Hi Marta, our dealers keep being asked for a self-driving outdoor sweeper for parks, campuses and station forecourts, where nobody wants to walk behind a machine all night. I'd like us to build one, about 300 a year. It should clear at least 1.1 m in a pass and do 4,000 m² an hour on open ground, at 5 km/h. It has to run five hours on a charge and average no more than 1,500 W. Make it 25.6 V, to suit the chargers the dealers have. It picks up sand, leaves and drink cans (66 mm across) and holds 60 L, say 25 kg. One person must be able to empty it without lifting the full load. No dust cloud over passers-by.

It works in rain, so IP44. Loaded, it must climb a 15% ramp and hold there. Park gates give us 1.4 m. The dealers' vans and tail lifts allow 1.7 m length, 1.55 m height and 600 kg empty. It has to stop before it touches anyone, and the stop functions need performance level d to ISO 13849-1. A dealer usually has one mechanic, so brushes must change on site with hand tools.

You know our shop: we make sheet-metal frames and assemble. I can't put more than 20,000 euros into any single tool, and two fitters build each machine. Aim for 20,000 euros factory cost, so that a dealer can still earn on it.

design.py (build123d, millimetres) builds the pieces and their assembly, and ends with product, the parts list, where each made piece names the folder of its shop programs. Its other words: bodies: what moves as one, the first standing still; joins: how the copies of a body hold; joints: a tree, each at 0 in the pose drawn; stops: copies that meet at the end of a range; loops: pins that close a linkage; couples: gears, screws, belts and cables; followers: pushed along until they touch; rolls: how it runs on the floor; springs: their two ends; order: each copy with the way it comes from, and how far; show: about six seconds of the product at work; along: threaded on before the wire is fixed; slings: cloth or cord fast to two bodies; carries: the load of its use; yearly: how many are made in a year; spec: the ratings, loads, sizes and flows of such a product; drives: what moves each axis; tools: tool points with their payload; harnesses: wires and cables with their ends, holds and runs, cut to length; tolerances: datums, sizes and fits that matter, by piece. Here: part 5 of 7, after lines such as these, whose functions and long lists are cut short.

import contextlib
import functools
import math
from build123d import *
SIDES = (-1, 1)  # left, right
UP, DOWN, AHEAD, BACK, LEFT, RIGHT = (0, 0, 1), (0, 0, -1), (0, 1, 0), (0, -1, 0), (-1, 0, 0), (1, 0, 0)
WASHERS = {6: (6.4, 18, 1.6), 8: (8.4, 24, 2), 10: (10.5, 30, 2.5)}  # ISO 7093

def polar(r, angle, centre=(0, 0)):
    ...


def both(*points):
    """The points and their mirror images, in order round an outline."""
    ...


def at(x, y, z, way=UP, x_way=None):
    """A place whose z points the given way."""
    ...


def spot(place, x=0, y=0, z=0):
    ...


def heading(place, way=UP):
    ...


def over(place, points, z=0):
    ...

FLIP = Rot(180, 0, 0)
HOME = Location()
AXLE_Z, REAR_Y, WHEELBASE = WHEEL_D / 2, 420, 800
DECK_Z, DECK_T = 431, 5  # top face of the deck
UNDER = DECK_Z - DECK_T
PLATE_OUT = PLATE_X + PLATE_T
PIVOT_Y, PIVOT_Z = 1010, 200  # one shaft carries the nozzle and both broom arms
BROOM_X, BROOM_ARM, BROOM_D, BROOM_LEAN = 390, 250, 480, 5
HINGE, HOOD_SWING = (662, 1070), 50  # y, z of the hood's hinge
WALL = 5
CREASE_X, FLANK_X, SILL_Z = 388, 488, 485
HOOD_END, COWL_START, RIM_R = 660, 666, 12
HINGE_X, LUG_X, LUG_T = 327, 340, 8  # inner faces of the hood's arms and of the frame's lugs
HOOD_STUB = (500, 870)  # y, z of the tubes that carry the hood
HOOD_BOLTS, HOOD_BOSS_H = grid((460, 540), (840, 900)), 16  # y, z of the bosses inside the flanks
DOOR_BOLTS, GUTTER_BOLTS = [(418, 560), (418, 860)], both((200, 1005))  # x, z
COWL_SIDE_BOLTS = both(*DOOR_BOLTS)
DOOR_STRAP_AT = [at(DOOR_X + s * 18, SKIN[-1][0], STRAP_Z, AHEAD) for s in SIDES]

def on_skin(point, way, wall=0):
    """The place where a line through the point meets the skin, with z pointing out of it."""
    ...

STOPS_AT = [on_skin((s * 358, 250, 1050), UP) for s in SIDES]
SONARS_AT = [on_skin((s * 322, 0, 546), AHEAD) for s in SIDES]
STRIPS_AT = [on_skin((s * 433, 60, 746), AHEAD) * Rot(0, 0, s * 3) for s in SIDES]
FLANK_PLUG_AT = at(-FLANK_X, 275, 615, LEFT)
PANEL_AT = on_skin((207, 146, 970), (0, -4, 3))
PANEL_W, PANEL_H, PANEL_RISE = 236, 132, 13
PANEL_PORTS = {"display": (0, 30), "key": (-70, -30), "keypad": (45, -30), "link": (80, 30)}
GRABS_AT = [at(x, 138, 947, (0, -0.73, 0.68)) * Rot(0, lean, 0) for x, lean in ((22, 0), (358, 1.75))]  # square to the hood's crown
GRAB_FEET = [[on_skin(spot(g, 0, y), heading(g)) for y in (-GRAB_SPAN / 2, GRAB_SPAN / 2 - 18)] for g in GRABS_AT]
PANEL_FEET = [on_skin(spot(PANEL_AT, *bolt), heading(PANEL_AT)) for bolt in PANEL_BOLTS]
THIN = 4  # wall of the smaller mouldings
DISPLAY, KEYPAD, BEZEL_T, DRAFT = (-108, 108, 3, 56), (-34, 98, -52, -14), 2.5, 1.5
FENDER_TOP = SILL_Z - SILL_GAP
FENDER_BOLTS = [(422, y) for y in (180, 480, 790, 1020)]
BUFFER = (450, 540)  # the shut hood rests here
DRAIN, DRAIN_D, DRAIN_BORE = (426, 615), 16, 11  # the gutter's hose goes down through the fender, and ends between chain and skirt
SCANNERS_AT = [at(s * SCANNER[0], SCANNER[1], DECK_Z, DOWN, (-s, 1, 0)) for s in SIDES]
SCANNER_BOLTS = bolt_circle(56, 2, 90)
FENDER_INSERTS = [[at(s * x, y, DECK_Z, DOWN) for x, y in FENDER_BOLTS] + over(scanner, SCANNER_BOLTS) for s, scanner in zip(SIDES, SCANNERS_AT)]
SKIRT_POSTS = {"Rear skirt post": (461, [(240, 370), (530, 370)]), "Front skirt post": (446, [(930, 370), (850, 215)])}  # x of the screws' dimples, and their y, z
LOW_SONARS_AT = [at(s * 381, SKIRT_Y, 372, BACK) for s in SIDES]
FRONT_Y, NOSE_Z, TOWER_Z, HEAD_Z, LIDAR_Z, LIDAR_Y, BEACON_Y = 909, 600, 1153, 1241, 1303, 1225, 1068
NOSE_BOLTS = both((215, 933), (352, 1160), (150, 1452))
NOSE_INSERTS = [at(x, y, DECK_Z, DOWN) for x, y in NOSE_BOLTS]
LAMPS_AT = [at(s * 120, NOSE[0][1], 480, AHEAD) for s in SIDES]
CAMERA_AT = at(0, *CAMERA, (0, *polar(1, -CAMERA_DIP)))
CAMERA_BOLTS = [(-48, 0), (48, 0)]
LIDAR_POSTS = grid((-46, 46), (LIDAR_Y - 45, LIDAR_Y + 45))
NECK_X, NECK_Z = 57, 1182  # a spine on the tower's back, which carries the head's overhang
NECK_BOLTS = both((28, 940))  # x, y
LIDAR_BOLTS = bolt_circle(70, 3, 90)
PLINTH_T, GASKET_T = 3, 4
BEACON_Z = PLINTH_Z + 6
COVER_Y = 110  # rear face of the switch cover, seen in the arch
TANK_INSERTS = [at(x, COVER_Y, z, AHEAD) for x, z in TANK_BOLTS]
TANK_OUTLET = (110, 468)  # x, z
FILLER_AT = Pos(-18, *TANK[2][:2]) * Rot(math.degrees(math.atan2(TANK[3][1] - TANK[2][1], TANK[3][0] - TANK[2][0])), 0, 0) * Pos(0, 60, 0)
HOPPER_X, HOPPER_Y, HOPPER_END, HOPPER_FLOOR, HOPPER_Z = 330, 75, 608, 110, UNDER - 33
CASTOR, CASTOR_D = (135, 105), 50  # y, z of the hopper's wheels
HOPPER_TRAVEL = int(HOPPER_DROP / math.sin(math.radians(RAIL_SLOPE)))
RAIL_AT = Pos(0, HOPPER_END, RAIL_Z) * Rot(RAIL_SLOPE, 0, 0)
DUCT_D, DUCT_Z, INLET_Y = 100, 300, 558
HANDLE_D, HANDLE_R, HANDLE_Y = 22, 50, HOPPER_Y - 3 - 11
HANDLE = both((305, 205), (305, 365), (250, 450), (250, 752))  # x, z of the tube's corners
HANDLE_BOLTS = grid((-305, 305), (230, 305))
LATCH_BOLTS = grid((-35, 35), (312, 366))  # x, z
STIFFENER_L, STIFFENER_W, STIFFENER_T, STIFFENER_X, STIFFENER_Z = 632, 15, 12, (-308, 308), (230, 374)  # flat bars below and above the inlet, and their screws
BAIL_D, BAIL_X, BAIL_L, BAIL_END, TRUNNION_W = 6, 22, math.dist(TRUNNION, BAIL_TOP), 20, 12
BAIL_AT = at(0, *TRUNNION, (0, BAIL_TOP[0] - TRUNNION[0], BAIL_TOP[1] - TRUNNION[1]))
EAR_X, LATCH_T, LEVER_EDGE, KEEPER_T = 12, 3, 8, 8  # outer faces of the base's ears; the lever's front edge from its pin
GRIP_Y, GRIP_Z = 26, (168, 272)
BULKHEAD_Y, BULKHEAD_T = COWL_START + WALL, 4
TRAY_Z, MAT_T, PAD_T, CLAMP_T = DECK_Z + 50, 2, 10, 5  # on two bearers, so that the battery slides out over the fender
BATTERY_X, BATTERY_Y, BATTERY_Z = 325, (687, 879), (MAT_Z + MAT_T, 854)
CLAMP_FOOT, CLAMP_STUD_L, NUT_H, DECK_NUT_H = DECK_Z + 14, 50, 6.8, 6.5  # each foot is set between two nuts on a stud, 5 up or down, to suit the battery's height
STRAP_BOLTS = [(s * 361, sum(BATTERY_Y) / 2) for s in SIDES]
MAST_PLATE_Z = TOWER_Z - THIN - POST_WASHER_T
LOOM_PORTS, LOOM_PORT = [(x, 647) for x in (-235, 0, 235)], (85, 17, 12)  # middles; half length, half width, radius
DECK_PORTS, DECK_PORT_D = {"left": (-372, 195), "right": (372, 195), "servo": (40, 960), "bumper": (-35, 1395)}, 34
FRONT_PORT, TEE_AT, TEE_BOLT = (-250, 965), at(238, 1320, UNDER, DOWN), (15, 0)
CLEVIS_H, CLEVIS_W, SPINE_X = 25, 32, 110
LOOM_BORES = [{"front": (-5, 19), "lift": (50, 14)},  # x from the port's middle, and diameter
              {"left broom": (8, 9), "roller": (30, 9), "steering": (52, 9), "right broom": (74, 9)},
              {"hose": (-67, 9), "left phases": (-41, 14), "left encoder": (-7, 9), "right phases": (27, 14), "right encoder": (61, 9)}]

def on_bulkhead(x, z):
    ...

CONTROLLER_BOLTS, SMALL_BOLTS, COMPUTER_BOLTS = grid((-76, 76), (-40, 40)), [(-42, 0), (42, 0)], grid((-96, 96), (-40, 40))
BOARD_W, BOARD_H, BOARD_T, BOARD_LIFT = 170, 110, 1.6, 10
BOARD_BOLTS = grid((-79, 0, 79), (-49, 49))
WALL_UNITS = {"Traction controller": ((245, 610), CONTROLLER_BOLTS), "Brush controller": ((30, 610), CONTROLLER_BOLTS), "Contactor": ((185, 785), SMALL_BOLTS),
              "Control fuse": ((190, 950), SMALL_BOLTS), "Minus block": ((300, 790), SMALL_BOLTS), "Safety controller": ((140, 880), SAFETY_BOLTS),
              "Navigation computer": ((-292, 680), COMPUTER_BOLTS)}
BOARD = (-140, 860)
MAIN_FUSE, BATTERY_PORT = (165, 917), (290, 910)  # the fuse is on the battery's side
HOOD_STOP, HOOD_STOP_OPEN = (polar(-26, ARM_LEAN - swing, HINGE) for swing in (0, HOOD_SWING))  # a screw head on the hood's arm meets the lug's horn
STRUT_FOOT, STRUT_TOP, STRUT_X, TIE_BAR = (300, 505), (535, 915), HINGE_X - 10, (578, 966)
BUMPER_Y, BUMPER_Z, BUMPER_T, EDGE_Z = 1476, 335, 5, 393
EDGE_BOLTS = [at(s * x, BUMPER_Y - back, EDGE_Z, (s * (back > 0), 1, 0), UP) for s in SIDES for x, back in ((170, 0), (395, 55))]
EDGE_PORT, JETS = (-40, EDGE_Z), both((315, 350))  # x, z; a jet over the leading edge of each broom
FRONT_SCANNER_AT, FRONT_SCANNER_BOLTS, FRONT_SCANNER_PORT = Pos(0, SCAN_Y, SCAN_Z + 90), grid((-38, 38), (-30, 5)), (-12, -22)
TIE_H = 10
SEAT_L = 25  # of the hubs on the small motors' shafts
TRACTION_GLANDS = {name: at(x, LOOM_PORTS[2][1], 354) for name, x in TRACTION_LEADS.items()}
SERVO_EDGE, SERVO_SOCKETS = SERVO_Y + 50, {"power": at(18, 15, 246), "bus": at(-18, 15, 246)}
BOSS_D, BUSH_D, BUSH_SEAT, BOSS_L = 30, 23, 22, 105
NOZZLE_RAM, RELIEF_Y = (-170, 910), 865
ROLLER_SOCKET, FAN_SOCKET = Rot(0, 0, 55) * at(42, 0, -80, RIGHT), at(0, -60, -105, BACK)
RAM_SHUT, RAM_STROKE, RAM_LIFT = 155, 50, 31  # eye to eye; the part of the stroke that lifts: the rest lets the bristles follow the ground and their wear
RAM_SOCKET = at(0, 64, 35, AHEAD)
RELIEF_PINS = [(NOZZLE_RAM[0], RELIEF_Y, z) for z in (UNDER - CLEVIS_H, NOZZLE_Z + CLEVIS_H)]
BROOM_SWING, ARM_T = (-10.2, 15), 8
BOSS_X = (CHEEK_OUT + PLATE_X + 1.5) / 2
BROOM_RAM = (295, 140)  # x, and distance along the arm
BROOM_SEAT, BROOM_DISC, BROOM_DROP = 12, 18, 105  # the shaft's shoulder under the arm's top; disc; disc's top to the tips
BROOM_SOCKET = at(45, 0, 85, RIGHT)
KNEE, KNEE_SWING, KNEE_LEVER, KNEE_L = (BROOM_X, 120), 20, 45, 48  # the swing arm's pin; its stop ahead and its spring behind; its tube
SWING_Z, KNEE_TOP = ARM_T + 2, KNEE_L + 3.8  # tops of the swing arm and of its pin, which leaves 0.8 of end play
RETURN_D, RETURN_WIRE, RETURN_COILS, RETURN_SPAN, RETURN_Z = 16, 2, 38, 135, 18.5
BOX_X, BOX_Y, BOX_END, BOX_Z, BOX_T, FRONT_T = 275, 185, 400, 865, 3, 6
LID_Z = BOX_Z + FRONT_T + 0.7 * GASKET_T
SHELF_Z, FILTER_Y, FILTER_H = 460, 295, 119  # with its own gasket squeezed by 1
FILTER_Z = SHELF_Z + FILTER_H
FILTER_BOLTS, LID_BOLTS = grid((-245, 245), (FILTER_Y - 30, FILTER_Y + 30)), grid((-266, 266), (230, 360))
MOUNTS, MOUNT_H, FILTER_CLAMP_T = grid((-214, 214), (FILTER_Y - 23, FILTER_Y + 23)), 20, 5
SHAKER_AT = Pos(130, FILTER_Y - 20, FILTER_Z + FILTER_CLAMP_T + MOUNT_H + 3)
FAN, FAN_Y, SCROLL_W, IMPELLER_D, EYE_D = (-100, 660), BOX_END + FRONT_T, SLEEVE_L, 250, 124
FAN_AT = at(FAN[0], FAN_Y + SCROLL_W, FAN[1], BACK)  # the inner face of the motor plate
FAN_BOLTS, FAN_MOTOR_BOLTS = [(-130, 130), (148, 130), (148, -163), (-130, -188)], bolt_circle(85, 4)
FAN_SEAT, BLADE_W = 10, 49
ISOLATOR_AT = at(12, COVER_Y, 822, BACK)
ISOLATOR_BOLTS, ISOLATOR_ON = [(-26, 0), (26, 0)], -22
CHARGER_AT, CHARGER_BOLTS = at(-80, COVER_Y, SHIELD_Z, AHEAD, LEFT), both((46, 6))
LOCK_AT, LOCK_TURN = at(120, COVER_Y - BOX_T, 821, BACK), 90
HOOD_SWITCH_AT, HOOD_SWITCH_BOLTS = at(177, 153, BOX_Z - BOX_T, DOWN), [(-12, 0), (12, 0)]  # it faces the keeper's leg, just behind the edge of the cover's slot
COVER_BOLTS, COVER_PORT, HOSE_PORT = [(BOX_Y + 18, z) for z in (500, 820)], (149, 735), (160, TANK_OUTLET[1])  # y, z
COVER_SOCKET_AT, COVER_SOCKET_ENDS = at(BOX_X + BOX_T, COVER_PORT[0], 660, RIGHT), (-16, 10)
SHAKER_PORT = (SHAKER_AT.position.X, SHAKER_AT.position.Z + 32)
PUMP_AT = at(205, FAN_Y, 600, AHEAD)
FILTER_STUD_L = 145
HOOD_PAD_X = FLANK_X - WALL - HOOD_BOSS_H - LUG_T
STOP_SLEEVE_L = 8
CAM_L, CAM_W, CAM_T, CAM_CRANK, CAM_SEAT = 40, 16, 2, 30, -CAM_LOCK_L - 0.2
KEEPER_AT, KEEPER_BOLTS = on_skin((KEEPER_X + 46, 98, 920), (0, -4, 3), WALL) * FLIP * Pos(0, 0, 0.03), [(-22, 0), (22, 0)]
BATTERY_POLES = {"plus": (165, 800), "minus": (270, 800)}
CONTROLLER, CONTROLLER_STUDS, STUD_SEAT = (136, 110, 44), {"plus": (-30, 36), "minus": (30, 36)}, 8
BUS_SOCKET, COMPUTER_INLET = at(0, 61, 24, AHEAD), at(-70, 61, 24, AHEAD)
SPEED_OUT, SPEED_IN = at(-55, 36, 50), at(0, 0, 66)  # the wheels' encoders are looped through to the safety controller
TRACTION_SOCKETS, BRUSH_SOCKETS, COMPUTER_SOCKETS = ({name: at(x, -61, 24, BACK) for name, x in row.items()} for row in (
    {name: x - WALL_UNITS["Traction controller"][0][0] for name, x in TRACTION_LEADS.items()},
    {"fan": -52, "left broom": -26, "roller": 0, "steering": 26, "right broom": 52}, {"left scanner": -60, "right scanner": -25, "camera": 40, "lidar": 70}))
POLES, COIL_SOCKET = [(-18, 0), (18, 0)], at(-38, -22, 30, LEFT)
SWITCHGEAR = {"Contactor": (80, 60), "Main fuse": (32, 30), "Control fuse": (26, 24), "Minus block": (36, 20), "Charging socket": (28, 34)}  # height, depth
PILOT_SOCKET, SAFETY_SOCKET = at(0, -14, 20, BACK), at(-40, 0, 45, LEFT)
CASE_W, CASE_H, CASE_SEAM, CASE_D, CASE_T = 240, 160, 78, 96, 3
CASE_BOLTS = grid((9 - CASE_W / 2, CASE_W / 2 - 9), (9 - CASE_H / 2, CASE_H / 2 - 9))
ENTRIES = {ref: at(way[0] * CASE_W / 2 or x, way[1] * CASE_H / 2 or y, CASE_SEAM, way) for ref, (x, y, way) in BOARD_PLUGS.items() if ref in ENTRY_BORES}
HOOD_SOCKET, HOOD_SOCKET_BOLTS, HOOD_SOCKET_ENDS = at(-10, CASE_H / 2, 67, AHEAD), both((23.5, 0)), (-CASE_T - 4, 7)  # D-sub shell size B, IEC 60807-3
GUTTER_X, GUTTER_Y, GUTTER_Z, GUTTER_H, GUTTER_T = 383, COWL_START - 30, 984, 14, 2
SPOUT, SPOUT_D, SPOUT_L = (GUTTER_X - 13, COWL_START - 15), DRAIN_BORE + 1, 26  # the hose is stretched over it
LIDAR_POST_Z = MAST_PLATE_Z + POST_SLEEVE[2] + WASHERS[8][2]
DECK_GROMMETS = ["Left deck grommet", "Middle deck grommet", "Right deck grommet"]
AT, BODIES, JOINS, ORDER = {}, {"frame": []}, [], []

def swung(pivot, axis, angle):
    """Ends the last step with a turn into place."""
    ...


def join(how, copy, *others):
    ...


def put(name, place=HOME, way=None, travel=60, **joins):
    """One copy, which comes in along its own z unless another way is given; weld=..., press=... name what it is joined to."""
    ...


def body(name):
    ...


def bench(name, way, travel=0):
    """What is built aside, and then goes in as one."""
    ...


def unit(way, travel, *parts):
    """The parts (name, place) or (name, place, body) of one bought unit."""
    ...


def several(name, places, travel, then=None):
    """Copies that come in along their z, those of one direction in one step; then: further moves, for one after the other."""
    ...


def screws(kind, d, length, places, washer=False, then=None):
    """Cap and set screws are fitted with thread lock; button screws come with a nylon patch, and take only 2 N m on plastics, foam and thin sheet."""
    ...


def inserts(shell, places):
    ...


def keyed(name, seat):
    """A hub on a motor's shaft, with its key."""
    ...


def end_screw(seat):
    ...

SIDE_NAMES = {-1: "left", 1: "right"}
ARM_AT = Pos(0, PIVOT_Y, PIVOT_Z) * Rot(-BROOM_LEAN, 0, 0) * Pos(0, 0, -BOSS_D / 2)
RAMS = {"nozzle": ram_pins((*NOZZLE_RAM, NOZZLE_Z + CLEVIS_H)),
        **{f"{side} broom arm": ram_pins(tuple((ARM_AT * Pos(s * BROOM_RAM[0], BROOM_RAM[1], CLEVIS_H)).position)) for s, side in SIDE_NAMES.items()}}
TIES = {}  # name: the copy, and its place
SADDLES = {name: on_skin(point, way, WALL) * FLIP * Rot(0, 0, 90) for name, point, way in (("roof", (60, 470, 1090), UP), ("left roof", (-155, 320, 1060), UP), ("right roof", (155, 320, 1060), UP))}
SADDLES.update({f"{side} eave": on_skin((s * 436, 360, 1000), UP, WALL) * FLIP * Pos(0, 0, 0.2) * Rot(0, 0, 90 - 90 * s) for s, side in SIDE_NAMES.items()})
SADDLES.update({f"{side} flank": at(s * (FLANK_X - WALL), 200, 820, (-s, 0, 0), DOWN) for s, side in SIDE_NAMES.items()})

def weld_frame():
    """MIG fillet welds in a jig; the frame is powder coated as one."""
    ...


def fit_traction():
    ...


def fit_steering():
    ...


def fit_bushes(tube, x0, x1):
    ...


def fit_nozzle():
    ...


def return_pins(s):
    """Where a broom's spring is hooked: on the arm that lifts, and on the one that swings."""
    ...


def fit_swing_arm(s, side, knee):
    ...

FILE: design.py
def fit_broom_arms():
    for s, side in SIDE_NAMES.items():
        knee, inner, (anchor, tail) = ARM_AT * Pos(s * KNEE[0], KNEE[1]), s * BOSS_X - BOSS_L / 2, return_pins(s)
        with body(f"{side} broom arm"), bench(f"{side} broom arm", DOWN, 400):
            arm = put("Broom arm", ARM_AT * Pos(s * BOSS_X, 0, -ARM_T / 2) * Rot(0, 90 - 90 * s, 0))
            put("Clevis", ARM_AT * at(s * BROOM_RAM[0], BROOM_RAM[1], 0, UP, AHEAD), weld=arm)
            put("Swing pin", knee, weld=arm)
            fit_bushes(put("Broom pivot tube", at(inner, PIVOT_Y, PIVOT_Z, RIGHT), UP, weld=arm), inner, inner + BOSS_L)
            screws("Cap", 8, 10, [knee * Pos(0, KNEE_LEVER)])
            fit_swing_arm(s, side, knee)
            screws("Cap", 10, 20, [knee * Pos(0, 0, KNEE_TOP)], washer=True)
            put("Return spring", anchor * at(0, 0, RETURN_Z, (s, 0, 0), UP), heading(knee))
            put("Shoulder screw", anchor)
            with body(f"{side} swing arm"):
                put("Shoulder screw", tail * Pos(0, 0, SWING_Z))
    put("Pivot shaft", at(0, PIVOT_Y, PIVOT_Z, RIGHT), travel=850)
    screws("Cap", 10, 20, [at(s * PLATE_OUT, PIVOT_Y, PIVOT_Z, (s, 0, 0)) for s in SIDES], washer=True)


def clevis_pin(x, y, z, away):
    s = 1 if x < NOZZLE_RAM[0] or z < AXLE_Z + 10 else -1
    pin = at(x + s * CLEVIS_W / 2, y, z, (s, 0, 0), AHEAD)
    put("Clevis pin", pin, [[s * 44, 0, 0], away])
    put("Pin clip", pin * Pos(0, 0, -CLEVIS_W - 1.12), BACK, 14)


def hang_rams():
    for lifted, (top, foot) in RAMS.items():
        place = at(*top, Vector(foot) - Vector(top), LEFT if lifted == "nozzle" else RIGHT)
        eye = place * Pos(0, 0, RAM_SHUT + RAM_LIFT)
        with bench(f"{lifted} actuator", DOWN, 450):
            _, rod = unit(UP, 60, ("Lift actuator", place, f"{lifted} actuator"), ("Lift actuator rod", eye, f"{lifted} rod"))
            with body(f"{lifted} sleeve"):
                put("Float sleeve", eye)
            with body(f"{lifted} rod"):
                put("Float pin", eye * at(0, 0, 0, RIGHT), travel=40, press=rod)
        clevis_pin(*top, [0, 0, -420])
    put("Relief spring", Pos(*RELIEF_PINS[1]), DOWN, 450)
    clevis_pin(*RELIEF_PINS[0], [0, 0, -420])


def pin_rams():
    """The nozzle is held up while its spring is pinned."""
    for lifted, (_, foot) in [*RAMS.items(), ("nozzle", RELIEF_PINS)]:
        with body(lifted):
            clevis_pin(*foot, [0, 20, 10])


def fit_air_path():
    put("Litter hose", way="threaded", glue="Hose cuff-1")  # it is flexed into place, and its helix is screwed and cemented into both cuffs
    put("Cable grommet", at(SHAKER_PORT[0], FAN_Y, SHAKER_PORT[1], AHEAD), travel=20)
    put("Spray pump", PUMP_AT, travel=100)
    screws("Cap", 5, 10, over(PUMP_AT, SMALL_BOLTS, 4))
    several("Filter stud", over(HOME, FILTER_BOLTS, SHELF_Z - FRONT_T + FILTER_STUD_L), 430)  # with thread lock
    put("Panel filter", travel=430)
    with bench("shaker", UP, 320):
        put("Shaker plate")
        put("Filter shaker", SHAKER_AT)
        screws("Cap", 5, 16, over(SHAKER_AT, SMALL_BOLTS, 4))
        several("Shaker nut", over(SHAKER_AT * FLIP, SMALL_BOLTS, 3), 40)
        for foot in over(HOME, MOUNTS, FILTER_Z + FILTER_CLAMP_T):
            unit(DOWN, 40, ("Shaker mount plate", foot), ("Shaker mount rubber", foot), ("Shaker mount plate", foot * Pos(0, 0, MOUNT_H) * FLIP))
        screws("Button", 6, 8, over(HOME, MOUNTS, SHAKER_AT.position.Z))
        for s in SIDES:
            put("Filter clamp", Pos(0, FILTER_Y, FILTER_Z) * Rot(0, 0, 90 - 90 * s), DOWN, 30)
        screws("Button", 6, 10, [at(x, y, FILTER_Z, DOWN) for x, y in MOUNTS])
    several("Wing nut", [at(x, y, FILTER_Z + FILTER_CLAMP_T, UP, AHEAD) for x, y in FILTER_BOLTS], 300)
    put("Exhaust gasket", way=RIGHT, glue="Exhaust duct wall-1")
    seat, motor = FAN_AT * Pos(0, 0, FAN_SEAT), FAN_AT * Pos(0, 0, -5)
    with bench("fan", [[10, 0, 0], [0, 20, 0], [0, 0, 650]]):
        plate = put("Fan plate", FAN_AT)
        put("Fan scroll", FAN_AT, weld=plate)
        for place in over(FAN_AT, FAN_BOLTS):
            put("Spacer sleeve", place, travel=90, weld=plate)
        unit(AHEAD, 80, ("Fan motor", motor), ("Fan motor shaft", seat, "impeller"))
        screws("Cap", 6, 16, over(FAN_AT, FAN_MOTOR_BOLTS))
        with body("impeller"):
            keyed(None, seat)
            with bench("impeller", BACK, 80):  # TIG welded, then balanced
                back = put("Impeller disc", seat * Pos(0, 0, 2), weld=put("Impeller hub", seat))
                vanes = [put("Impeller vane", seat * Pos(0, 0, 5) * Rot(0, 0, angle), weld=back) for angle in range(0, 360, 45)]
                put("Impeller shroud", seat * Pos(0, 0, 5 + BLADE_W), weld=vanes)
            end_screw(seat)
    screws("Cap", 6, 80, [place * FLIP for place in over(motor, FAN_BOLTS)])


def fit_switch_cover():
    with bench("switch cover", BACK, 200):
        put("Lock plate", way=BACK, weld=put("Switch cover"))
        with bench("spray tank", BACK, 200):
            tank = put("Spray tank")
            inserts(tank, TANK_INSERTS)
            put("Tank outlet", at(TANK_OUTLET[0], COVER_Y, TANK_OUTLET[1], AHEAD), weld=tank)  # spin welded, as are the plugs, and the hood's bosses and saddles
            put("Filler cap", FILLER_AT, press=tank)
        screws("Button", 6, 16, [place * Pos(0, 0, BOX_T) for place in TANK_INSERTS], washer=True)
        for name, port in (("Hose grommet", HOSE_PORT), ("Cover grommet", COVER_PORT)):
            put(name, at(BOX_X + BOX_T, *port, RIGHT), travel=15)
        put("Cover socket", COVER_SOCKET_AT)
        panel_nut(COVER_SOCKET_AT, BOX_T)
        put("Isolator", ISOLATOR_AT, AHEAD, 140)
        screws("Cap", 5, 10, over(ISOLATOR_AT, ISOLATOR_BOLTS))
        put("Isolator lever", ISOLATOR_AT * Rot(0, 0, ISOLATOR_ON), press="Isolator-1")
        join("press", *unit(BACK, 80, ("Charging socket", CHARGER_AT), ("Charging flap", CHARGER_AT)))
        screws("Cap", 5, 10, over(CHARGER_AT, CHARGER_BOLTS, BOX_T))
        put("Hood switch", HOOD_SWITCH_AT, AHEAD)
        screws("Cap", 5, 10, over(HOOD_SWITCH_AT * FLIP, HOOD_SWITCH_BOLTS, BOX_T))
        unit(BACK, 60, ("Cam lock barrel", LOCK_AT), ("Cam lock plug", LOCK_AT, "hood lock"))
        put("Cam lock nut", LOCK_AT, AHEAD, 110)
        with body("hood lock"):
            put("Cam lock tongue", LOCK_AT, AHEAD, 90)
            screws("Button", 6, 10, [LOCK_AT * Pos(0, 0, CAM_SEAT - CAM_T) * FLIP], washer=True)
    screws("Button", 6, 12, [at(s * (BOX_X + BOX_T), y, z, (s, 0, 0)) for s in SIDES for y, z in COVER_BOLTS])


CASE_AT = on_bulkhead(*BOARD)
BOARD_AT = CASE_AT * Pos(0, 0, CASE_T + BOARD_LIFT)


def shut_boxes():
    put("Lid gasket", Pos(0, 0, BOX_Z + FRONT_T), glue="Filter box rim-1")
    put("Filter lid", Pos(0, 0, LID_Z))
    screws("Button", 6, 12, over(HOME, LID_BOLTS, LID_Z + 3))
    put("Board box lid", CASE_AT, travel=30)
    screws("Button", 5, 30, over(CASE_AT, CASE_BOLTS, CASE_D))


def fit_electrics():
    put("Battery grommet", on_bulkhead(*BATTERY_PORT), travel=20)
    for name, (middle, bolts) in WALL_UNITS.items():
        put(name, on_bulkhead(*middle), travel=40)
        screws("Cap", 5, 8, over(on_bulkhead(*middle), bolts, 4), then=[[0, -25, 0]])
    fuse = at(MAIN_FUSE[0], BULKHEAD_Y + BULKHEAD_T, MAIN_FUSE[1], AHEAD)
    put("Main fuse", fuse)
    screws("Cap", 5, 8, over(fuse, SMALL_BOLTS, 4))
    with bench("board box", BACK, 60):
        put("Board box", CASE_AT)
        put("Hood socket", CASE_AT * HOOD_SOCKET, travel=20)
        screws("Button", 3, 8, over(CASE_AT * HOOD_SOCKET * FLIP, HOOD_SOCKET_BOLTS, CASE_T), then=[[0, -40, 0]])
    several("Board standoff", over(CASE_AT, BOARD_BOLTS, CASE_T), 90)
    put("Vehicle board", BOARD_AT, travel=90)
    screws("Cap", 3, 6, over(BOARD_AT, BOARD_BOLTS, BOARD_T), then=[[0, -90, 0]])
    put("Battery mat", way=RIGHT, travel=800, glue="Battery tray-1")
    put("Battery", way=RIGHT, travel=800)
    several("Clamp stud", over(HOME, STRAP_BOLTS, UNDER - DECK_NUT_H + CLAMP_STUD_L), 20)  # with thread lock
    several("Setting nut", over(HOME, STRAP_BOLTS, CLAMP_FOOT - NUT_H), 40)
    for s, (x, y) in zip(SIDES, STRAP_BOLTS):
        place = Pos(0, y) * Rot(0, 0, 90 - 90 * s)
        with bench(f"{SIDE_NAMES[s]} battery clamp", [[0, 0, 26], [s * 160, 0, 0]]):
            put("Clamp pad", place, (-s, 0, 0), glue=put("Battery clamp", place))
    several("Washer M8", over(HOME, STRAP_BOLTS, CLAMP_FOOT + CLAMP_T), 30)
    several("Clamp nut", over(HOME, STRAP_BOLTS, CLAMP_FOOT + CLAMP_T + WASHERS[8][2]), 30)


def fit_bumper():
    put("Safety edge", way=AHEAD)
    screws("Button", 6, 16, [bolt * FLIP * Pos(0, 0, BUMPER_T) for bolt in EDGE_BOLTS])
    unit(AHEAD, 140, ("Front scanner", FRONT_SCANNER_AT), ("Front scanner window", FRONT_SCANNER_AT))
    screws("Cap", 6, 16, over(FRONT_SCANNER_AT, FRONT_SCANNER_BOLTS, BUMPER_T), then=[[0, 0, 10], [0, 150, 0]])
    put("Hose tee", TEE_AT)
    screws("Cap", 5, 10, [TEE_AT * Pos(*TEE_BOLT, 4)])
    several("Spray jet", [at(x, BUMPER_Y, z, AHEAD) for x, z in JETS], 60)


def under_deck(points):
    return [at(x, y, UNDER, DOWN) for x, y in points]


def fit_lower_body():
    for (s, side), places, scanner, sonar in zip(SIDE_NAMES.items(), FENDER_INSERTS, SCANNERS_AT, LOW_SONARS_AT):
        out, bolts = (s, 0, 0), [(s * x, y) for x, y in FENDER_BOLTS]
        with bench(f"{side} fender", out, 250):
            inserts(put(f"{side.title()} fender"), places)
            put("Hood buffer", Pos(s * BUFFER[0], BUFFER[1], FENDER_TOP), snap=f"{side.title()} fender-1")
            unit(DOWN, 40, ("Corner scanner", scanner), ("Scanner window", scanner), ("Scanner cap", scanner))
            screws("Cap", 6, 16, over(scanner, SCANNER_BOLTS, 6))
        screws("Button", 6, 16, under_deck(bolts), washer=True)
        with bench(f"{side} skirt", out, 200):
            put(f"{side.title()} skirt")
            put("Sonar", sonar)
            panel_nut(sonar, THIN, "Sonar nut")
        screws("Button", 6, 16, [at(s * x, y, z, out) for x, posts in SKIRT_POSTS.values() for y, z in posts], washer=True)


def panel_nut(place, wall, name="Panel nut"):
    put(name, place * FLIP * Pos(0, 0, wall), travel=45)


def fit_upper_body():
    for name, way, place in zip(("Cowl", "Battery door"), ([[0, -4, 0], [0, 0, 700]], [[200, 0, 0]]), DOOR_STRAP_AT):
        with bench(name.lower(), way):
            put("Weld plug", place, weld=put(name))
    screws("Button", 6, 16, [at(x, COWL_START, z, BACK) for x, z in COWL_SIDE_BOLTS], washer=True)
    put("Door strap", way=AHEAD)
    screws("Button", 6, 16, [place * Pos(0, 0, 3) for place in DOOR_STRAP_AT], washer=True)
    with bench("gutter", BACK, 60):
        gutter = put("Rain gutter")
        for s in SIDES:
            put("Gutter end", Pos(s * (GUTTER_X + GUTTER_T / 2), 0), (s, 0, 0), weld=gutter)
            put("Gutter spout", at(s * SPOUT[0], SPOUT[1], GUTTER_Z + GUTTER_T, DOWN), weld=gutter)
    screws("Button", 6, 16, [at(x, COWL_START - GUTTER_T, z, BACK) for x, z in GUTTER_BOLTS])
    for n, s in enumerate(SIDES, 1):
        put("Drain hose", at(s * SPOUT[0], SPOUT[1], 0, UP, (s * (DRAIN[0] - SPOUT[0]), DRAIN[1] - SPOUT[1], 0)), "threaded", press=f"Gutter spout-{n}")
    with bench("nose", [[0, 0, 3], [0, 20, 0], [0, 0, 750]]):
        nose = put("Nose")
        inserts(nose, NOSE_INSERTS)
        put("Tower seal", press=nose)  # stretched over the upstand
        for place in LAMPS_AT:
            put("Headlamp", place)
            panel_nut(place, THIN)
    for x, y in NOSE_BOLTS:  # the rear pair comes up ahead of the nozzle
        screws("Button", 6, 16, under_deck([(x, y)]), washer=True, then=[[0, 0, -40], [0, 125, 0], [0, 0, -400]] if y == NOSE_BOLTS[0][1] else [])
    for place in over(HOME, LIDAR_POSTS, MAST_PLATE_Z):
        put("Post washer", place, glue="Mast plate-1")
    with bench("tower", UP, 580):
        tower = put("Tower")
        for place in over(HOME, NECK_BOLTS, NECK_Z):
            put("Weld plug", place, weld=tower)
        put("Depth camera", CAMERA_AT)
        screws("Cap", 6, 20, over(CAMERA_AT, CAMERA_BOLTS, 6))
        for name, z in (("Washer M6", THIN), ("Lock nut", THIN + WASHERS[6][2])):
            several(name, over(CAMERA_AT * FLIP, CAMERA_BOLTS, z), 12, [[0, -120, 0], [0, 0, -450]])
    put("Head")
    screws("Button", 6, 16, over(HOME, NECK_BOLTS, NECK_Z + THIN), washer=True, then=[[0, 130, 0], [0, 0, 80]])
    for name, z in (("Post sleeve", MAST_PLATE_Z), ("Post washer", TOWER_Z + THIN), ("Washer M8", LIDAR_POST_Z - WASHERS[8][2]), ("Lidar post", LIDAR_POST_Z)):
        several(name, over(HOME, LIDAR_POSTS, z), 120)
    lidar, beacon = Pos(0, LIDAR_Y, LIDAR_Z), Pos(0, BEACON_Y, BEACON_Z)
    with bench("lidar", UP, 120):
        put("Plinth gasket", way=DOWN, glue=put("Lidar plinth"))
        put("Beacon", beacon, travel=80)
        panel_nut(beacon, PLINTH_T)
        put("Beacon lens", travel=80, glue="Lidar plinth-1")  # on a bead of polyurethane, which seals it too
        unit(UP, 40, ("Lidar base", lidar), ("Lidar window", lidar), ("Lidar cap", lidar))
        screws("Button", 6, 12, [place * FLIP for place in over(lidar, LIDAR_BOLTS, -PLINTH_T)], washer=True)
    for x, y in LIDAR_POSTS:
        screws("Button", 8, 20, [Pos(x, y, LIDAR_Z)], washer=True, then=[[2 * x, 0, 0]])


def inside_hood(place, clear):
    """The inner face of the hood behind a place on its skin; clear allows for its curve."""
    return place * FLIP * Pos(0, 0, (on_skin(spot(place), heading(place), WALL).position - place.position).length + clear)


def fit_hood_brackets(hood):
    for s, side in SIDE_NAMES.items():
        out, inward = (s, 0, 0), (-s, 0, 0)
        for y, z in HOOD_BOLTS:
            put("Hood boss", at(s * (FLANK_X - WALL), y, z, inward), weld=hood)
        with bench(f"{side} hood bracket", AHEAD, 260):
            arm = put("Hood arm", Pos(s * (HINGE_X + LUG_T / 2), 0))
            stub = put("Hood stub", at(s * (HINGE_X + LUG_T), *HOOD_STUB, out), weld=arm)
            put("Hood pad", Pos(s * (HOOD_PAD_X + LUG_T / 2), 0), out, weld=stub)
            put("Hinge bush", at(s * (HINGE_X + LUG_T), *HINGE, out), press=arm)
            put("Stop sleeve", at(s * (HINGE_X + LUG_T), *HOOD_STOP, out))
            screws("Cap", 6, 16, [at(s * (HINGE_X + LUG_T + STOP_SLEEVE_L), *HOOD_STOP, out)])
        screws("Button", 6, 20, [at(s * HOOD_PAD_X, y, z, inward) for y, z in HOOD_BOLTS], washer=True, then=[])
    for place in over(KEEPER_AT, KEEPER_BOLTS):
        put("Hood boss", place, weld=hood)
    put("Hood keeper", KEEPER_AT)
    screws("Button", 6, 16, over(KEEPER_AT, KEEPER_BOLTS, HOOD_BOSS_H + 3), washer=True, then=[])
    put("Hood tie bar", at(0, *TIE_BAR, RIGHT), AHEAD, 200)
    screws("Cap", 10, 25, [at(s * (HINGE_X + LUG_T), *TIE_BAR, (s, 0, 0)) for s in SIDES], then=[])

def fit_hood():
    for s, side in SIDE_NAMES.items():
        strut = at(s * STRUT_X, *STRUT_FOOT, (0, STRUT_TOP[0] - STRUT_FOOT[0], STRUT_TOP[1] - STRUT_FOOT[1]))
        unit((0, -0.1, 1), 700, ("Gas spring rod", strut, f"{side} strut rod"), ("Gas spring tube", strut, f"{side} strut tube"))
        put("Shoulder screw", at(s * (STRUT_X - 10), *STRUT_FOOT, (s, 0, 0)), travel=40)
    with body("hood"):
        with bench("hood", [[0, -15, 0.4], [0, -9, 5], [0, 0, 65], [0, -800, 0]]):
            hood = put("Hood")
            put("Flank plug", FLANK_PLUG_AT, travel=20, snap=hood)
            for name, place in SADDLES.items():
                TIES[name] = put("Tie saddle", place, weld=hood), place
            for name, grab, feet in zip(("Inner grab handle", "Outer grab handle"), GRABS_AT, GRAB_FEET):
                put(name, grab, heading(PANEL_AT))
                screws("Button", 6, 16, [inside_hood(place, 0.5 if place is GRAB_FEET[0][0] else 0.2) for place in feet], washer=True, then=[[0, 30, 0]])
            key = PANEL_AT * Pos(*PANEL_PORTS["key"], PANEL_RISE)
            with bench("panel", heading(PANEL_AT), 60):
                put("Panel bezel", PANEL_AT)
                put("Key switch", key)
                panel_nut(key, BEZEL_T)
            screws("Tapping", 4.8, 16, [inside_hood(place, 0.04) for place in PANEL_FEET], then=[])
            for name in ("Display", "Keypad"):
                put(name, PANEL_AT, glue="Panel bezel-1")  # on their own foam tape
            for stop, sonar, strip in zip(STOPS_AT, SONARS_AT, STRIPS_AT):
                unit(heading(stop), 60, ("Stop button", stop), ("Stop button head", stop))
                put("Sealing washer", inside_hood(stop, -0.4), travel=45)
                put("Panel nut", inside_hood(stop, 2.6), travel=45)
                put("Sonar", sonar)
                put("Sonar nut", inside_hood(sonar, 0.06), travel=45)
                put("Light strip", strip, press=hood)  # its ribbed gasket is drawn as part of it
            fit_hood_brackets(hood)
    (port_x, port_y), (y, z) = LOOM_PORTS[0], STRUT_TOP
    way_down = [[0, 0, SILL_Z - z], [0, port_y - y, 0], [0, 0, -90], [0, -16, 0], [0, 0, -400]]
    for s in SIDES:
        put("Hinge shim", at(s * LUG_X, *HINGE, (-s, 0, 0)), UP, 40)
        put("Hinge screw", at(s * LUG_X, *HINGE, (-s, 0, 0)), travel=35)
        with body("hood"):  # the struts are pinned with the hood swung open
            put("Shoulder screw", at(s * HINGE_X, y, z, (-s, 0, 0)), [[port_x + 25 - s * HINGE_X, 0, 0], *way_down])


def seal_deck():
    for name, port in zip(DECK_GROMMETS, LOOM_PORTS):
        put(name, Pos(*port, DECK_Z), "opened")
    for name, port in (("Front deck grommet", FRONT_PORT), *[("Small deck grommet", port) for port in DECK_PORTS.values()]):
        put(name, Pos(*port, DECK_Z), [[0, 0, 40]])


def fit_hopper():
    with body("hopper"), bench("hopper", [[HOPPER_TRAVEL * v for v in heading(RAIL_AT, BACK)], [0, -240, 0]]):
        hopper = put("Hopper")
        put("Hopper inlet", at(0, HOPPER_END - WALL, DUCT_Z, BACK), [[0, -60, 0], [0, 0, 200]], weld=hopper)
        for z in STIFFENER_Z:
            put("Hopper stiffener", Pos(0, HOPPER_END - WALL - STIFFENER_W / 2, z), [[-45, -30, 0], [0, 0, 200]])
            swung((STIFFENER_L / 2, HOPPER_END - WALL, z), UP, 30)  # it passes the hopper's mouth aslant
            screws("Button", 6, 20, [at(x, HOPPER_END, z, AHEAD) for x in STIFFENER_X], washer=True)
        for s, side in SIDE_NAMES.items():
            with bench(f"{side} castor", BACK, 120):
                put(f"{side.title()} castor bracket")
                axle = at(s * HOPPER_X, *CASTOR, (-s, 0, 0))
                with body(f"{side} hopper wheel"):
                    put("Hopper wheel", axle)
                put("Shoulder screw", axle)
                put("Lock nut", at(s * (HOPPER_X + 3), *CASTOR, (s, 0, 0)))
        handle = put("Hopper handle", way=BACK)
        for x, z in (HANDLE[0], HANDLE[-1]):
            put("Handle plug", at(x, HANDLE_Y, z, DOWN), press=handle)
        screws("Button", 6, 40, [at(x, HANDLE_Y - HANDLE_D / 2, z, BACK) for x, z in HANDLE_BOLTS])
        for x, _ in HANDLE_BOLTS[::2]:
            put("Handle backing", Pos(x, HOPPER_Y + WALL), [[0, 46, 0], [-x, 0, 0], [0, 0, 200]])
        for x, z in HANDLE_BOLTS:
            put("Lock nut", at(x, HOPPER_Y + WALL + 3, z, AHEAD), [[0, 80, 0], [-x, 0, 0]])
        put("Latch backing", way=[[0, 80, 0], [0, 0, 200]])
        put("Dust bag", way="opened", rests=put("Bag basket", travel=300, rests=hopper), press="Hopper inlet-1")
    with body("hopper"):
        unit([[0, -50, -9], [0, -100, 0]], 0, ("Latch base", HOME), ("Latch lever", HOME, "latch lever"), ("Latch grip", Pos(0, GRIP_Y), "latch lever"), ("Latch trunnion", BAIL_AT, "latch bail"))
        screws("Button", 6, 16, [at(x, HOPPER_Y - LATCH_T, z, BACK) for x, z in LATCH_BOLTS])
    with body("latch bail"):  # its nuts set how hard the latch pulls
        with bench("bail", [[28 * v for v in heading(BAIL_AT)], [0, -100, 0]]):
            put("Latch bail", BAIL_AT)
            for place in over(BAIL_AT, both((BAIL_X, 0)), TRUNNION_W / 2):
                put("Bail nut", place, heading(place, DOWN), 35)
        several("Lock nut", over(BAIL_AT * FLIP, both((BAIL_X, 0)), TRUNNION_W / 2), 20)


def fit_brooms():
    for s, side in SIDE_NAMES.items():
        place = ARM_AT * Pos(s * BROOM_X, BROOM_ARM, -BROOM_SEAT - SEAT_L) * FLIP
        with body(f"{side} broom"):
            unit(heading(place), 130, ("Broom disc", place), ("Broom bristles", place))
            screws("Cap", 8, 35, [place * Pos(0, 0, BROOM_DISC)], washer=True)


for stage in (weld_frame, fit_traction, fit_steering, hang_rams, fit_nozzle, fit_broom_arms, pin_rams, fit_switch_cover, fit_air_path, fit_electrics, fit_bumper, fit_lower_body, seal_deck, shut_boxes,
              fit_upper_body, fit_hood, fit_hopper, fit_brooms):
    stage()


# ================================================================ wiring
# Rails: battery 25.6 V, 80 A -> 90 A fuse -> isolator -> SWITCHED. Every lead behind that fuse is 35 mm2, which bears 90 A.
#   DRIVE, behind the twin contactor: traction controller 37 A (each wheel: phases, encoder, spring brake) and brush controller 36 A (fan, roller, brooms; its fused output feeds the steering servo).
#   +24V, behind the 10 A fuse, 7 A: vehicle board (three bridges for the lifts, limited to 3.2 A; low-side switches for shaker, pump, lamps and beacon; 3.3 V for its controller).
#   It leaves the board only through the fuses of BRANCHES. The computer powers lidar, corner scanners and camera through their data cables.
#   Both motor controllers take their logic supply from it, so they and the encoders stay alive with the contactor open, and charge their capacitors from it with 0.4 A each.
# The safety controller works whatever the software does. It reads speed and direction from both wheels' encoders, and picks the scanner's field by SET1 to SET4.
#   Protective stop (scanner, edge): STO1 and STO2 take the torque off wheels and brushes, and both brakes fall in. The contactor stays shut, and steering and lifts stay live.
#     Once the machine stands, it may reverse at 0.3 m/s; forward it goes again when field and edge are free.
#   Shutdown (stop buttons, hood switch, key, RUN, too fast or the wrong way): torque off first; then both contacts of the contactor, which its mirror contacts prove, and the lifts' relay open.
#   The board sources 24 V on RUN once both controllers report their capacitors charged. It takes that from the charger's pilot contact, which the plug opens.
# CAN, 250 kbit/s, in screened twisted cable: the trunk runs from the servo through the board to the display, with 120R at both; computer and controllers hang on stubs under 0.6 m.
BRANCHES = {"+24V_PC": 4, "+24V_SENS": 2, "+24V_LAMP": 2, "+24V_AUX": 3, "+24V_SAFE": 2}  # amps of each fuse
PC, SENS, LAMP, AUX, SAFE = BRANCHES
BUS, TORQUE_OFF, FIELD_SETS = ["CANH", "CANL"], ["STO1", "STO2"], ["SET1", "SET2", "SET3", "SET4"]
PLUGS = {  # the board's sockets: what each one serves, with its nets and amps, in the order of the pins
    "J2": {"computer": ([PC, "GND"] + BUS, 2.6)},
    "J3": {"coil": (["COIL1", "COIL2", "GND", "TEST1", "MIRROR"], 0.4), "brush bus": (BUS + ["GND", SENS] + TORQUE_OFF, 0.2), "traction bus": (BUS + ["GND", SENS] + TORQUE_OFF, 0.2)},
    "J4": {"left stop": (["TEST1", "LINK1", "TEST2", "LINK2"], 0.01), "right stop": (["LINK1", "STOP1", "LINK2", "STOP2"], 0.01), "key": ([SENS, "KEY"], 0.01), "display": ([SENS, "GND"] + BUS, 0.2),
           "left strip": ([LAMP, "LAMPS"], 0.15), "right strip": ([LAMP, "LAMPS"], 0.15), "left sonar": ([SENS, "GND", "ECHO1"], 0.02), "right sonar": ([SENS, "GND", "ECHO2"], 0.02)},
    "J5": {lifted: ([f"LIFT{n}A", f"LIFT{n}B", "+3V3", "GND", f"HEIGHT{n}"], 2) for n, lifted in enumerate(RAMS, 1)},
    "J6": {"servo": (BUS + ["GND"], 0.05), "beacon": ([LAMP, "BEACON"], 0.2), "left lamp": ([LAMP, "LAMPS"], 0.25), "right lamp": ([LAMP, "LAMPS"], 0.25), "edge": (["EDGE1", "EDGE2"], 0.01),
           "scanner": ([SAFE, "FIELD1", "GND", "FIELD2", "WARN"] + FIELD_SETS, 0.25)},
    "J7": {"shaker": ([AUX, "SHAKER"], 1.3), "pump": ([AUX, "PUMP"], 0.9), "left sonar": ([SENS, "GND", "ECHO3"], 0.02), "right sonar": ([SENS, "GND", "ECHO4"], 0.02),
           "hood switch": ([SAFE, "HOOD1", "GND", "HOOD2"], 0.03), "pilot": ([SENS, "PILOT"], 0.01)},
    "J9": {"safety": ([SAFE, "GND", "COIL1", "COIL2", "RELEASE", "TEST1", "TEST2", "STOP1", "STOP2", "EDGE1", "EDGE2", "FIELD1", "FIELD2", "HOOD1", "HOOD2", "MIRROR", "KEY", "RUN"] + TORQUE_OFF + FIELD_SETS, 0.6)}}
COLOURS = {**dict.fromkeys(BRANCHES, "red"), "GND": "black", "+3V3": "orange", "CANH": "yellow", "CANL": "green"}
FREE_LENGTHS = {  # from each end or tie to the next, run by run
    "Battery plus": [175], "Battery minus": [265], "Fuse to isolator": [420, 119, 415], "Isolator to contactor": [255, 119, 475], "Traction plus": [131], "Brush plus": [210],
    "Traction minus": [135], "Brush minus": [265], "Charging plus": [180], "Charging minus": [355, 119, 615], "Control feed": [155], "Board supply": [90, 185, 290],
    "Left traction phases": [185], "Left traction encoder": [160], "Right traction phases": [185], "Right traction encoder": [160], "Fan cable": [210],
    "Motor cables": [270, 265, 265, 270, 96, 305, 405, 275, 265, 345, 255, 345], "Computer loom": [225], "Safety loom": [175], "Speed cable": [240], "Drive loom": [90, 115, 150, 94, 165, 68],
    "Lift loom": [205, 205, 200, 345, 262, 175, 230, 260], "Front loom": [205, 215, 265, 380, 430, 280, 95, 115, 260, 385, 395, 315, 190, 200, 230, 195, 240, 60, 105],
    "Rear loom": [205, 170, 250, 230, 220, 145, 185, 250, 195, 285, 185, 360, 445, 245, 160, 120], "Cover lead": [36, 200, 365], "Left scanner cable": [165, 280, 255],
    "Right scanner cable": [240, 200, 230, 205, 145, 255], "Hood lead": [115], "Hood loom": [365, 200, 240, 295, 285, 315, 260, 170, 395, 195, 285, 315, 260, 170, 395], "Keypad lead": [120],
    "Suction hose": [420, 195], "Spray hose": [450, 305, 265], "Right jet hose": [165], "Left jet hose": [150, 230, 285]}
HARNESSES, LOOMS_AFTER, COVER_AFTER = [], "Spray jet-1", "Cam lock tongue-1"


def end(copy, by, place, **more):
    """A cable's end, at a place in the piece's own coordinates."""
    name, n = copy.rsplit("-", 1)
    place = AT[name][int(n) - 1] * place
    return {"on": copy, "by": by, "at": spot(place), "out": heading(place), "row": heading(place, RIGHT), **more}


def behind(copy, by, depth, x=0, y=0):
    return end(copy, by, at(x, y, -depth, DOWN))


def lug(name, pole, angle, second=False):
    """A ring terminal on a stud; its wire leaves at an angle in the unit's face."""
    if name == "Isolator":
        return end("Isolator-1", "ring M6", at(0, 18 * pole, -53 - 2 * second, (*polar(1, angle), 0), DOWN))
    stud, z = (BATTERY_POLES[pole], BATTERY_Z[1]) if name == "Battery" else (POLES[pole], SWITCHGEAR[name][1]) if name in SWITCHGEAR else (CONTROLLER_STUDS[pole], CONTROLLER[2])
    return end(f"{name}-1", "ring M8" if name == "Battery" else "ring M6", at(*stud, z + STUD_SEAT + 2 * second, (*polar(1, angle), 0), UP))


def tie(name, d, aside=0):
    copy, place = TIES[name]
    return {"tie": copy, "at": spot(place, 0, aside, TIE_H + d / 2 + 0.3), "along": heading(place, RIGHT)}


def harness(name, after, ends, ties, runs, cover=None, **contents):
    """ties: the bundle's diameter at each; runs: ends and ties in turn, with the points that the fitter leads it past."""
    lengths, laid = iter(FREE_LENGTHS.get(name, ())), []
    for run in runs:
        via = [item for stop in run[:-1] for item in ([stop, next(lengths, 0)] if isinstance(stop, str) else [list(stop)])] + run[-1:]
        laid.append({"via": via, "cover": cover} if cover else via)
    holds = {key: d if isinstance(d, dict) else tie(key, d) for key, d in ties.items()}
    if after == COVER_AFTER:  # it is put on in the open switch cover, on the bench; its tail is tied and connected with the other looms
        ends, holds = ({key: {**item, "after": LOOMS_AFTER} if item["at"][1] > BOX_Y else item for key, item in items.items()} for items in (ends, holds))
    HARNESSES.append({"name": name, "after": after, "ends": ends, "holds": holds, "runs": laid, **contents})


def strap(name, net, amps, a, b, *way, after=LOOMS_AFTER, **ties):
    harness(name, after, {"a": a, "b": b}, ties, [["a", *way, "b"]], wires=[[net, "a.1", "b.1", f"35 mm2 {'black' if net == 'GND' else 'red'} flex", amps]])


def cable(kind, a, b, nets=(), amps=0.5, **more):
    cores = [[net, str(pin), str(pin), colour, amps] for pin, (net, colour) in enumerate(zip(nets, ("brown", "black", "grey", "blue", "white", "pink", "violet", "orange")), 1)]
    return {"kind": kind, "from": a, "to": b, **({"cores": cores} if cores else {"amps": amps}), **more}


def phases(motor):
    return [f"{motor}_{phase}" for phase in "UVW"]


def single(name, after, a, b, ties, way, kind, **more):
    harness(name, after, {"a": a, "b": b}, ties, [["a", *way, "b"]], cables=[cable(kind, "a", "b", **more)])


def loom(name, after, plug, ends, ties, runs, cables=(), through=None):
    """The braided wires of one of the board's plugs; through: an end, and the devices whose wires it takes one after the other."""
    wires, cables, first, taken = [], list(cables), 0, {}
    for device, (nets, amps) in PLUGS[plug].items():
        far = next((key for key, devices in (through or {}).items() if device in devices), device)
        cores = [[net, str(first + k), str(taken.get(far, 0) + k), COLOURS.get(net, "white" if (first + k) % 2 else "blue"), 0.01 if net.startswith(("+3V3", "HEIGHT", "CAN", "STO", "SET")) else amps]
                 for k, net in enumerate(nets, 1)]
        first, taken[far] = first + len(nets), taken.get(far, 0) + len(nets)
        if BUS[0] in nets:
            cables.append({"kind": f"{len(nets)}x{0.5 if amps > 1 else 0.25} screened twisted cable", "from": plug, "to": far, "cores": cores})
        else:
            wires += [[net, f"{plug}.{a}", f"{far}.{b}", f"AWG{20 if amps > 1 else 22} {colour} flex", load] for net, a, b, colour, load in cores]
    harness(name, after, {plug: {"board": "Vehicle board-1", "ref": plug, "keyed": "housing colour"}, **ends}, ties, runs, "braid" if wires else None, wires=wires, cables=cables)


def through_wall(x, z, y0, y1):
    return (x, y0, z), (x, y1, z)


def through_deck(x, y, way=-1):
    return [(x, y, DECK_Z - DECK_T / 2 + s * way * 12) for s in SIDES]


def down_port(k, name):
    return through_deck(LOOM_PORTS[k][0] + LOOM_BORES[k][name][0], LOOM_PORTS[k][1])


def into_cover(dy, dz):
    y, z = COVER_PORT[0] + dy, COVER_PORT[1] + dz
    return (BOX_X + 42 - dy, COVER_PORT[0] + 45, z), (BOX_X + 10, y, z), (BOX_X - 15, y, z)


def out_of_box(plug):
    return [plug, *[spot(CASE_AT * ENTRIES[plug], z=z) for z in (-10, 8)]]


strap("Battery plus", "BATTERY", 80, lug("Battery", "plus", 180), lug("Main fuse", 0, 180), (85, 765, 885))
strap("Battery minus", "GND", 80, lug("Battery", "minus", -90), lug("Minus block", 0, 90), *through_wall(BATTERY_PORT[0] + 8, BATTERY_PORT[1] - 8, 700, 668))
strap("Fuse to isolator", "FUSED", 80, lug("Main fuse", 1, -10), lug("Isolator", -1, 0), *through_wall(BATTERY_PORT[0] - 8, BATTERY_PORT[1] + 8, 690, 655), (275, 480, 810), "b1", "b3",
      *into_cover(9, 7), (130, 168, 755), after=COVER_AFTER, b1=tie("b1", 10, -5.2), b3=tie("b3", 10, -5.2))
strap("Isolator to contactor", "SWITCHED", 80, lug("Contactor", 1, 0), lug("Isolator", 1, 0), (268, 520, 775), "b1", "b3", *into_cover(-7, 9), (110, 140, 760), (85, 160, 810),
      after=COVER_AFTER, b1=tie("b1", 10, 5.2), b3=tie("b3", 10, 5.2))
strap("Traction plus", "DRIVE", 37, lug("Contactor", 0, -72), lug("Traction controller", "plus", 108))
strap("Brush plus", "DRIVE", 36, lug("Contactor", 0, -150, True), lug("Brush controller", "plus", 60))
strap("Traction minus", "GND", 37, lug("Minus block", 1, -105), lug("Traction controller", "minus", 75))
strap("Brush minus", "GND", 43, lug("Minus block", 0, -125, True), lug("Brush controller", "minus", 10))
strap("Charging plus", "FUSED", 70, lug("Charging socket", 0, -90), lug("Isolator", -1, -100, True), (-28, 160, 738), after=COVER_AFTER)
strap("Charging minus", "GND", 70, lug("Minus block", 1, 90, True), lug("Charging socket", 1, -90), (312, 600, 850), (285, 480, 735), "b2", "b4", *into_cover(7, -9), (-50, 155, 705),
      after=COVER_AFTER, b2=10, b4=tie("b4", 10, -4))
strap("Control feed", "SWITCHED", 7, lug("Contactor", 1, 90, True), lug("Control fuse", 1, -90))
harness("Board supply", LOOMS_AFTER, {"J1": {"board": "Vehicle board-1", "ref": "J1"}, "plus": lug("Control fuse", 0, 180), "minus": lug("Brush controller", "minus", 110, True)},
        {"fork": {"at": spot(CASE_AT * ENTRIES["J1"], z=20), "along": list(RIGHT)}}, [[*out_of_box("J1"), "fork"], ["fork", "plus"], ["fork", (35, 570, 850), (40, 570, 720), "minus"]],
        wires=[[net, f"J1.{pin}", f"{stud}.1", f"AWG16 {colour} flex", 7] for pin, (net, stud, colour) in enumerate((("+24V", "plus", "red"), ("GND", "minus", "black")), 1)])

for side in SIDE_NAMES.values():
    for lead, plug, kind, nets, amps in (("phases", "Powerpole 3", "3x6 cable", "UVW", 28),
                                         ("encoder", "M12 8", "8x0.25 screened cable", ["5V", "0V", "TRACK_A", "TRACK_B", "INDEX", "HEAT", "BRAKE_PLUS", "BRAKE_MINUS"], 0.8)):
        single(f"{side.title()} traction {lead}", LOOMS_AFTER, end("Traction controller-1", plug, TRACTION_SOCKETS[f"{side} {lead}"], keyed="housing colour"),
               end("Transaxle-1", "lead", TRACTION_GLANDS[f"{side} {lead}"]), {}, [], kind, nets=[f"{side.upper()}_WHEEL_{net}" for net in nets], amps=amps)
single("Fan cable", LOOMS_AFTER, end("Brush controller-1", "Powerpole 3", BRUSH_SOCKETS["fan"]), end("Fan motor-1", "lead", FAN_SOCKET), {}, [(-55, 615, 490)], "3x4 cable", nets=phases("FAN"), amps=20)
harness("Motor cables", LOOMS_AFTER,
        {**{name: end("Brush controller-1", "Deutsch 2" if name == "steering" else "Deutsch 3", place, keyed="wedge lock code") for name, place in BRUSH_SOCKETS.items() if name != "fan"},
         **{f"{side} motor": end(f"Broom motor-{n}", "Deutsch 3", BROOM_SOCKET) for n, side in enumerate(SIDE_NAMES.values(), 1)},
         "roller motor": end("Roller motor-1", "Deutsch 3", ROLLER_SOCKET), "servo": end("Steering servo-1", "Deutsch 2", SERVO_SOCKETS["power"])},
        {"m1": 15, "m2": 15, "m3": 6, "left spine": 7, "right spine": 7},
        [*[[name, *down_port(1, name), (x, 690, 388), "m1"] for name, (x, _) in LOOM_BORES[1].items()], ["m1", "m2"],
         ["m2", (60, 965, 350), (125, 985, 285), "roller motor"], ["m2", (32, 930, 392), *through_deck(*DECK_PORTS["servo"], 1), "m3", (45, 1075, 840), "servo"],
         *[["m2", (s * 30, 1000, 380), f"{side} spine", (s * 215, 1170, 300), f"{side} motor"] for s, side in SIDE_NAMES.items()]],
        cables=[cable("3x1 robot cable", "roller", "roller motor", phases("ROLLER"), 4), cable("2x1 cable", "steering", "servo", ["STEERING", "GND"], 6),
                *[cable("3x1 robot cable", f"{side} broom", f"{side} motor", phases(side.upper()), 4.5) for side in SIDE_NAMES.values()]])

loom("Computer loom", LOOMS_AFTER, "J2", {"computer": end("Navigation computer-1", "M12 4", COMPUTER_INLET)}, {}, [[*out_of_box("J2"), (-335, 630, 825), "computer"]])
loom("Safety loom", LOOMS_AFTER, "J9", {"safety": end("Safety controller-1", "D-sub 25", SAFETY_SOCKET)}, {}, [[*out_of_box("J9"), "safety"]])
single("Speed cable", LOOMS_AFTER, end("Traction controller-1", "M12 8", SPEED_OUT, exit=list(UP), keyed="coloured ring"), end("Safety controller-1", "M12 8", SPEED_IN, exit=list(DOWN)), {},
       [(160, 565, 770)], "8x0.25 screened twisted cable", nets=[f"{side.upper()}_SPEED_{track}" for side in SIDE_NAMES.values() for track in ("A", "NOT_A", "B", "NOT_B")], amps=0.02)
loom("Drive loom", LOOMS_AFTER, "J3",
     {"coil": end("Contactor-1", "Deutsch 6", COIL_SOCKET), "brush bus": end("Brush controller-1", "M8 6", BUS_SOCKET), "traction bus": end("Traction controller-1", "M8 6", BUS_SOCKET * Rot(0, 0, 90), exit=list(LEFT))},
     {"fork": {"at": spot(CASE_AT * ENTRIES["J3"], z=15), "along": list(RIGHT)}, "k1": 11, "k2": 7},
     [[*out_of_box("J3"), "fork"], ["fork", "k1", (75, 655, 708), "k2", "traction bus"], ["fork", "coil"], ["k1", "brush bus"]])
loom("Lift loom", LOOMS_AFTER, "J5", {lifted: end(f"Lift actuator-{n}", "Deutsch 6", RAM_SOCKET) for n, lifted in enumerate(RAMS, 1)}, {"l1": 9, "l2": 9, "l3": 9, "l4": 6, "l5": 6},
     [[*out_of_box("J5"), "l1", "l2", *down_port(0, "lift"), (-196, 690, 392), "l3", (-220, 990, 380), (-195, 1025, 368), "nozzle"], ["l3", (-265, 880, 330), "left broom arm"],
      ["l3", (-190, 810, 365), "l4", "l5", (240, 870, 320), "right broom arm"]])
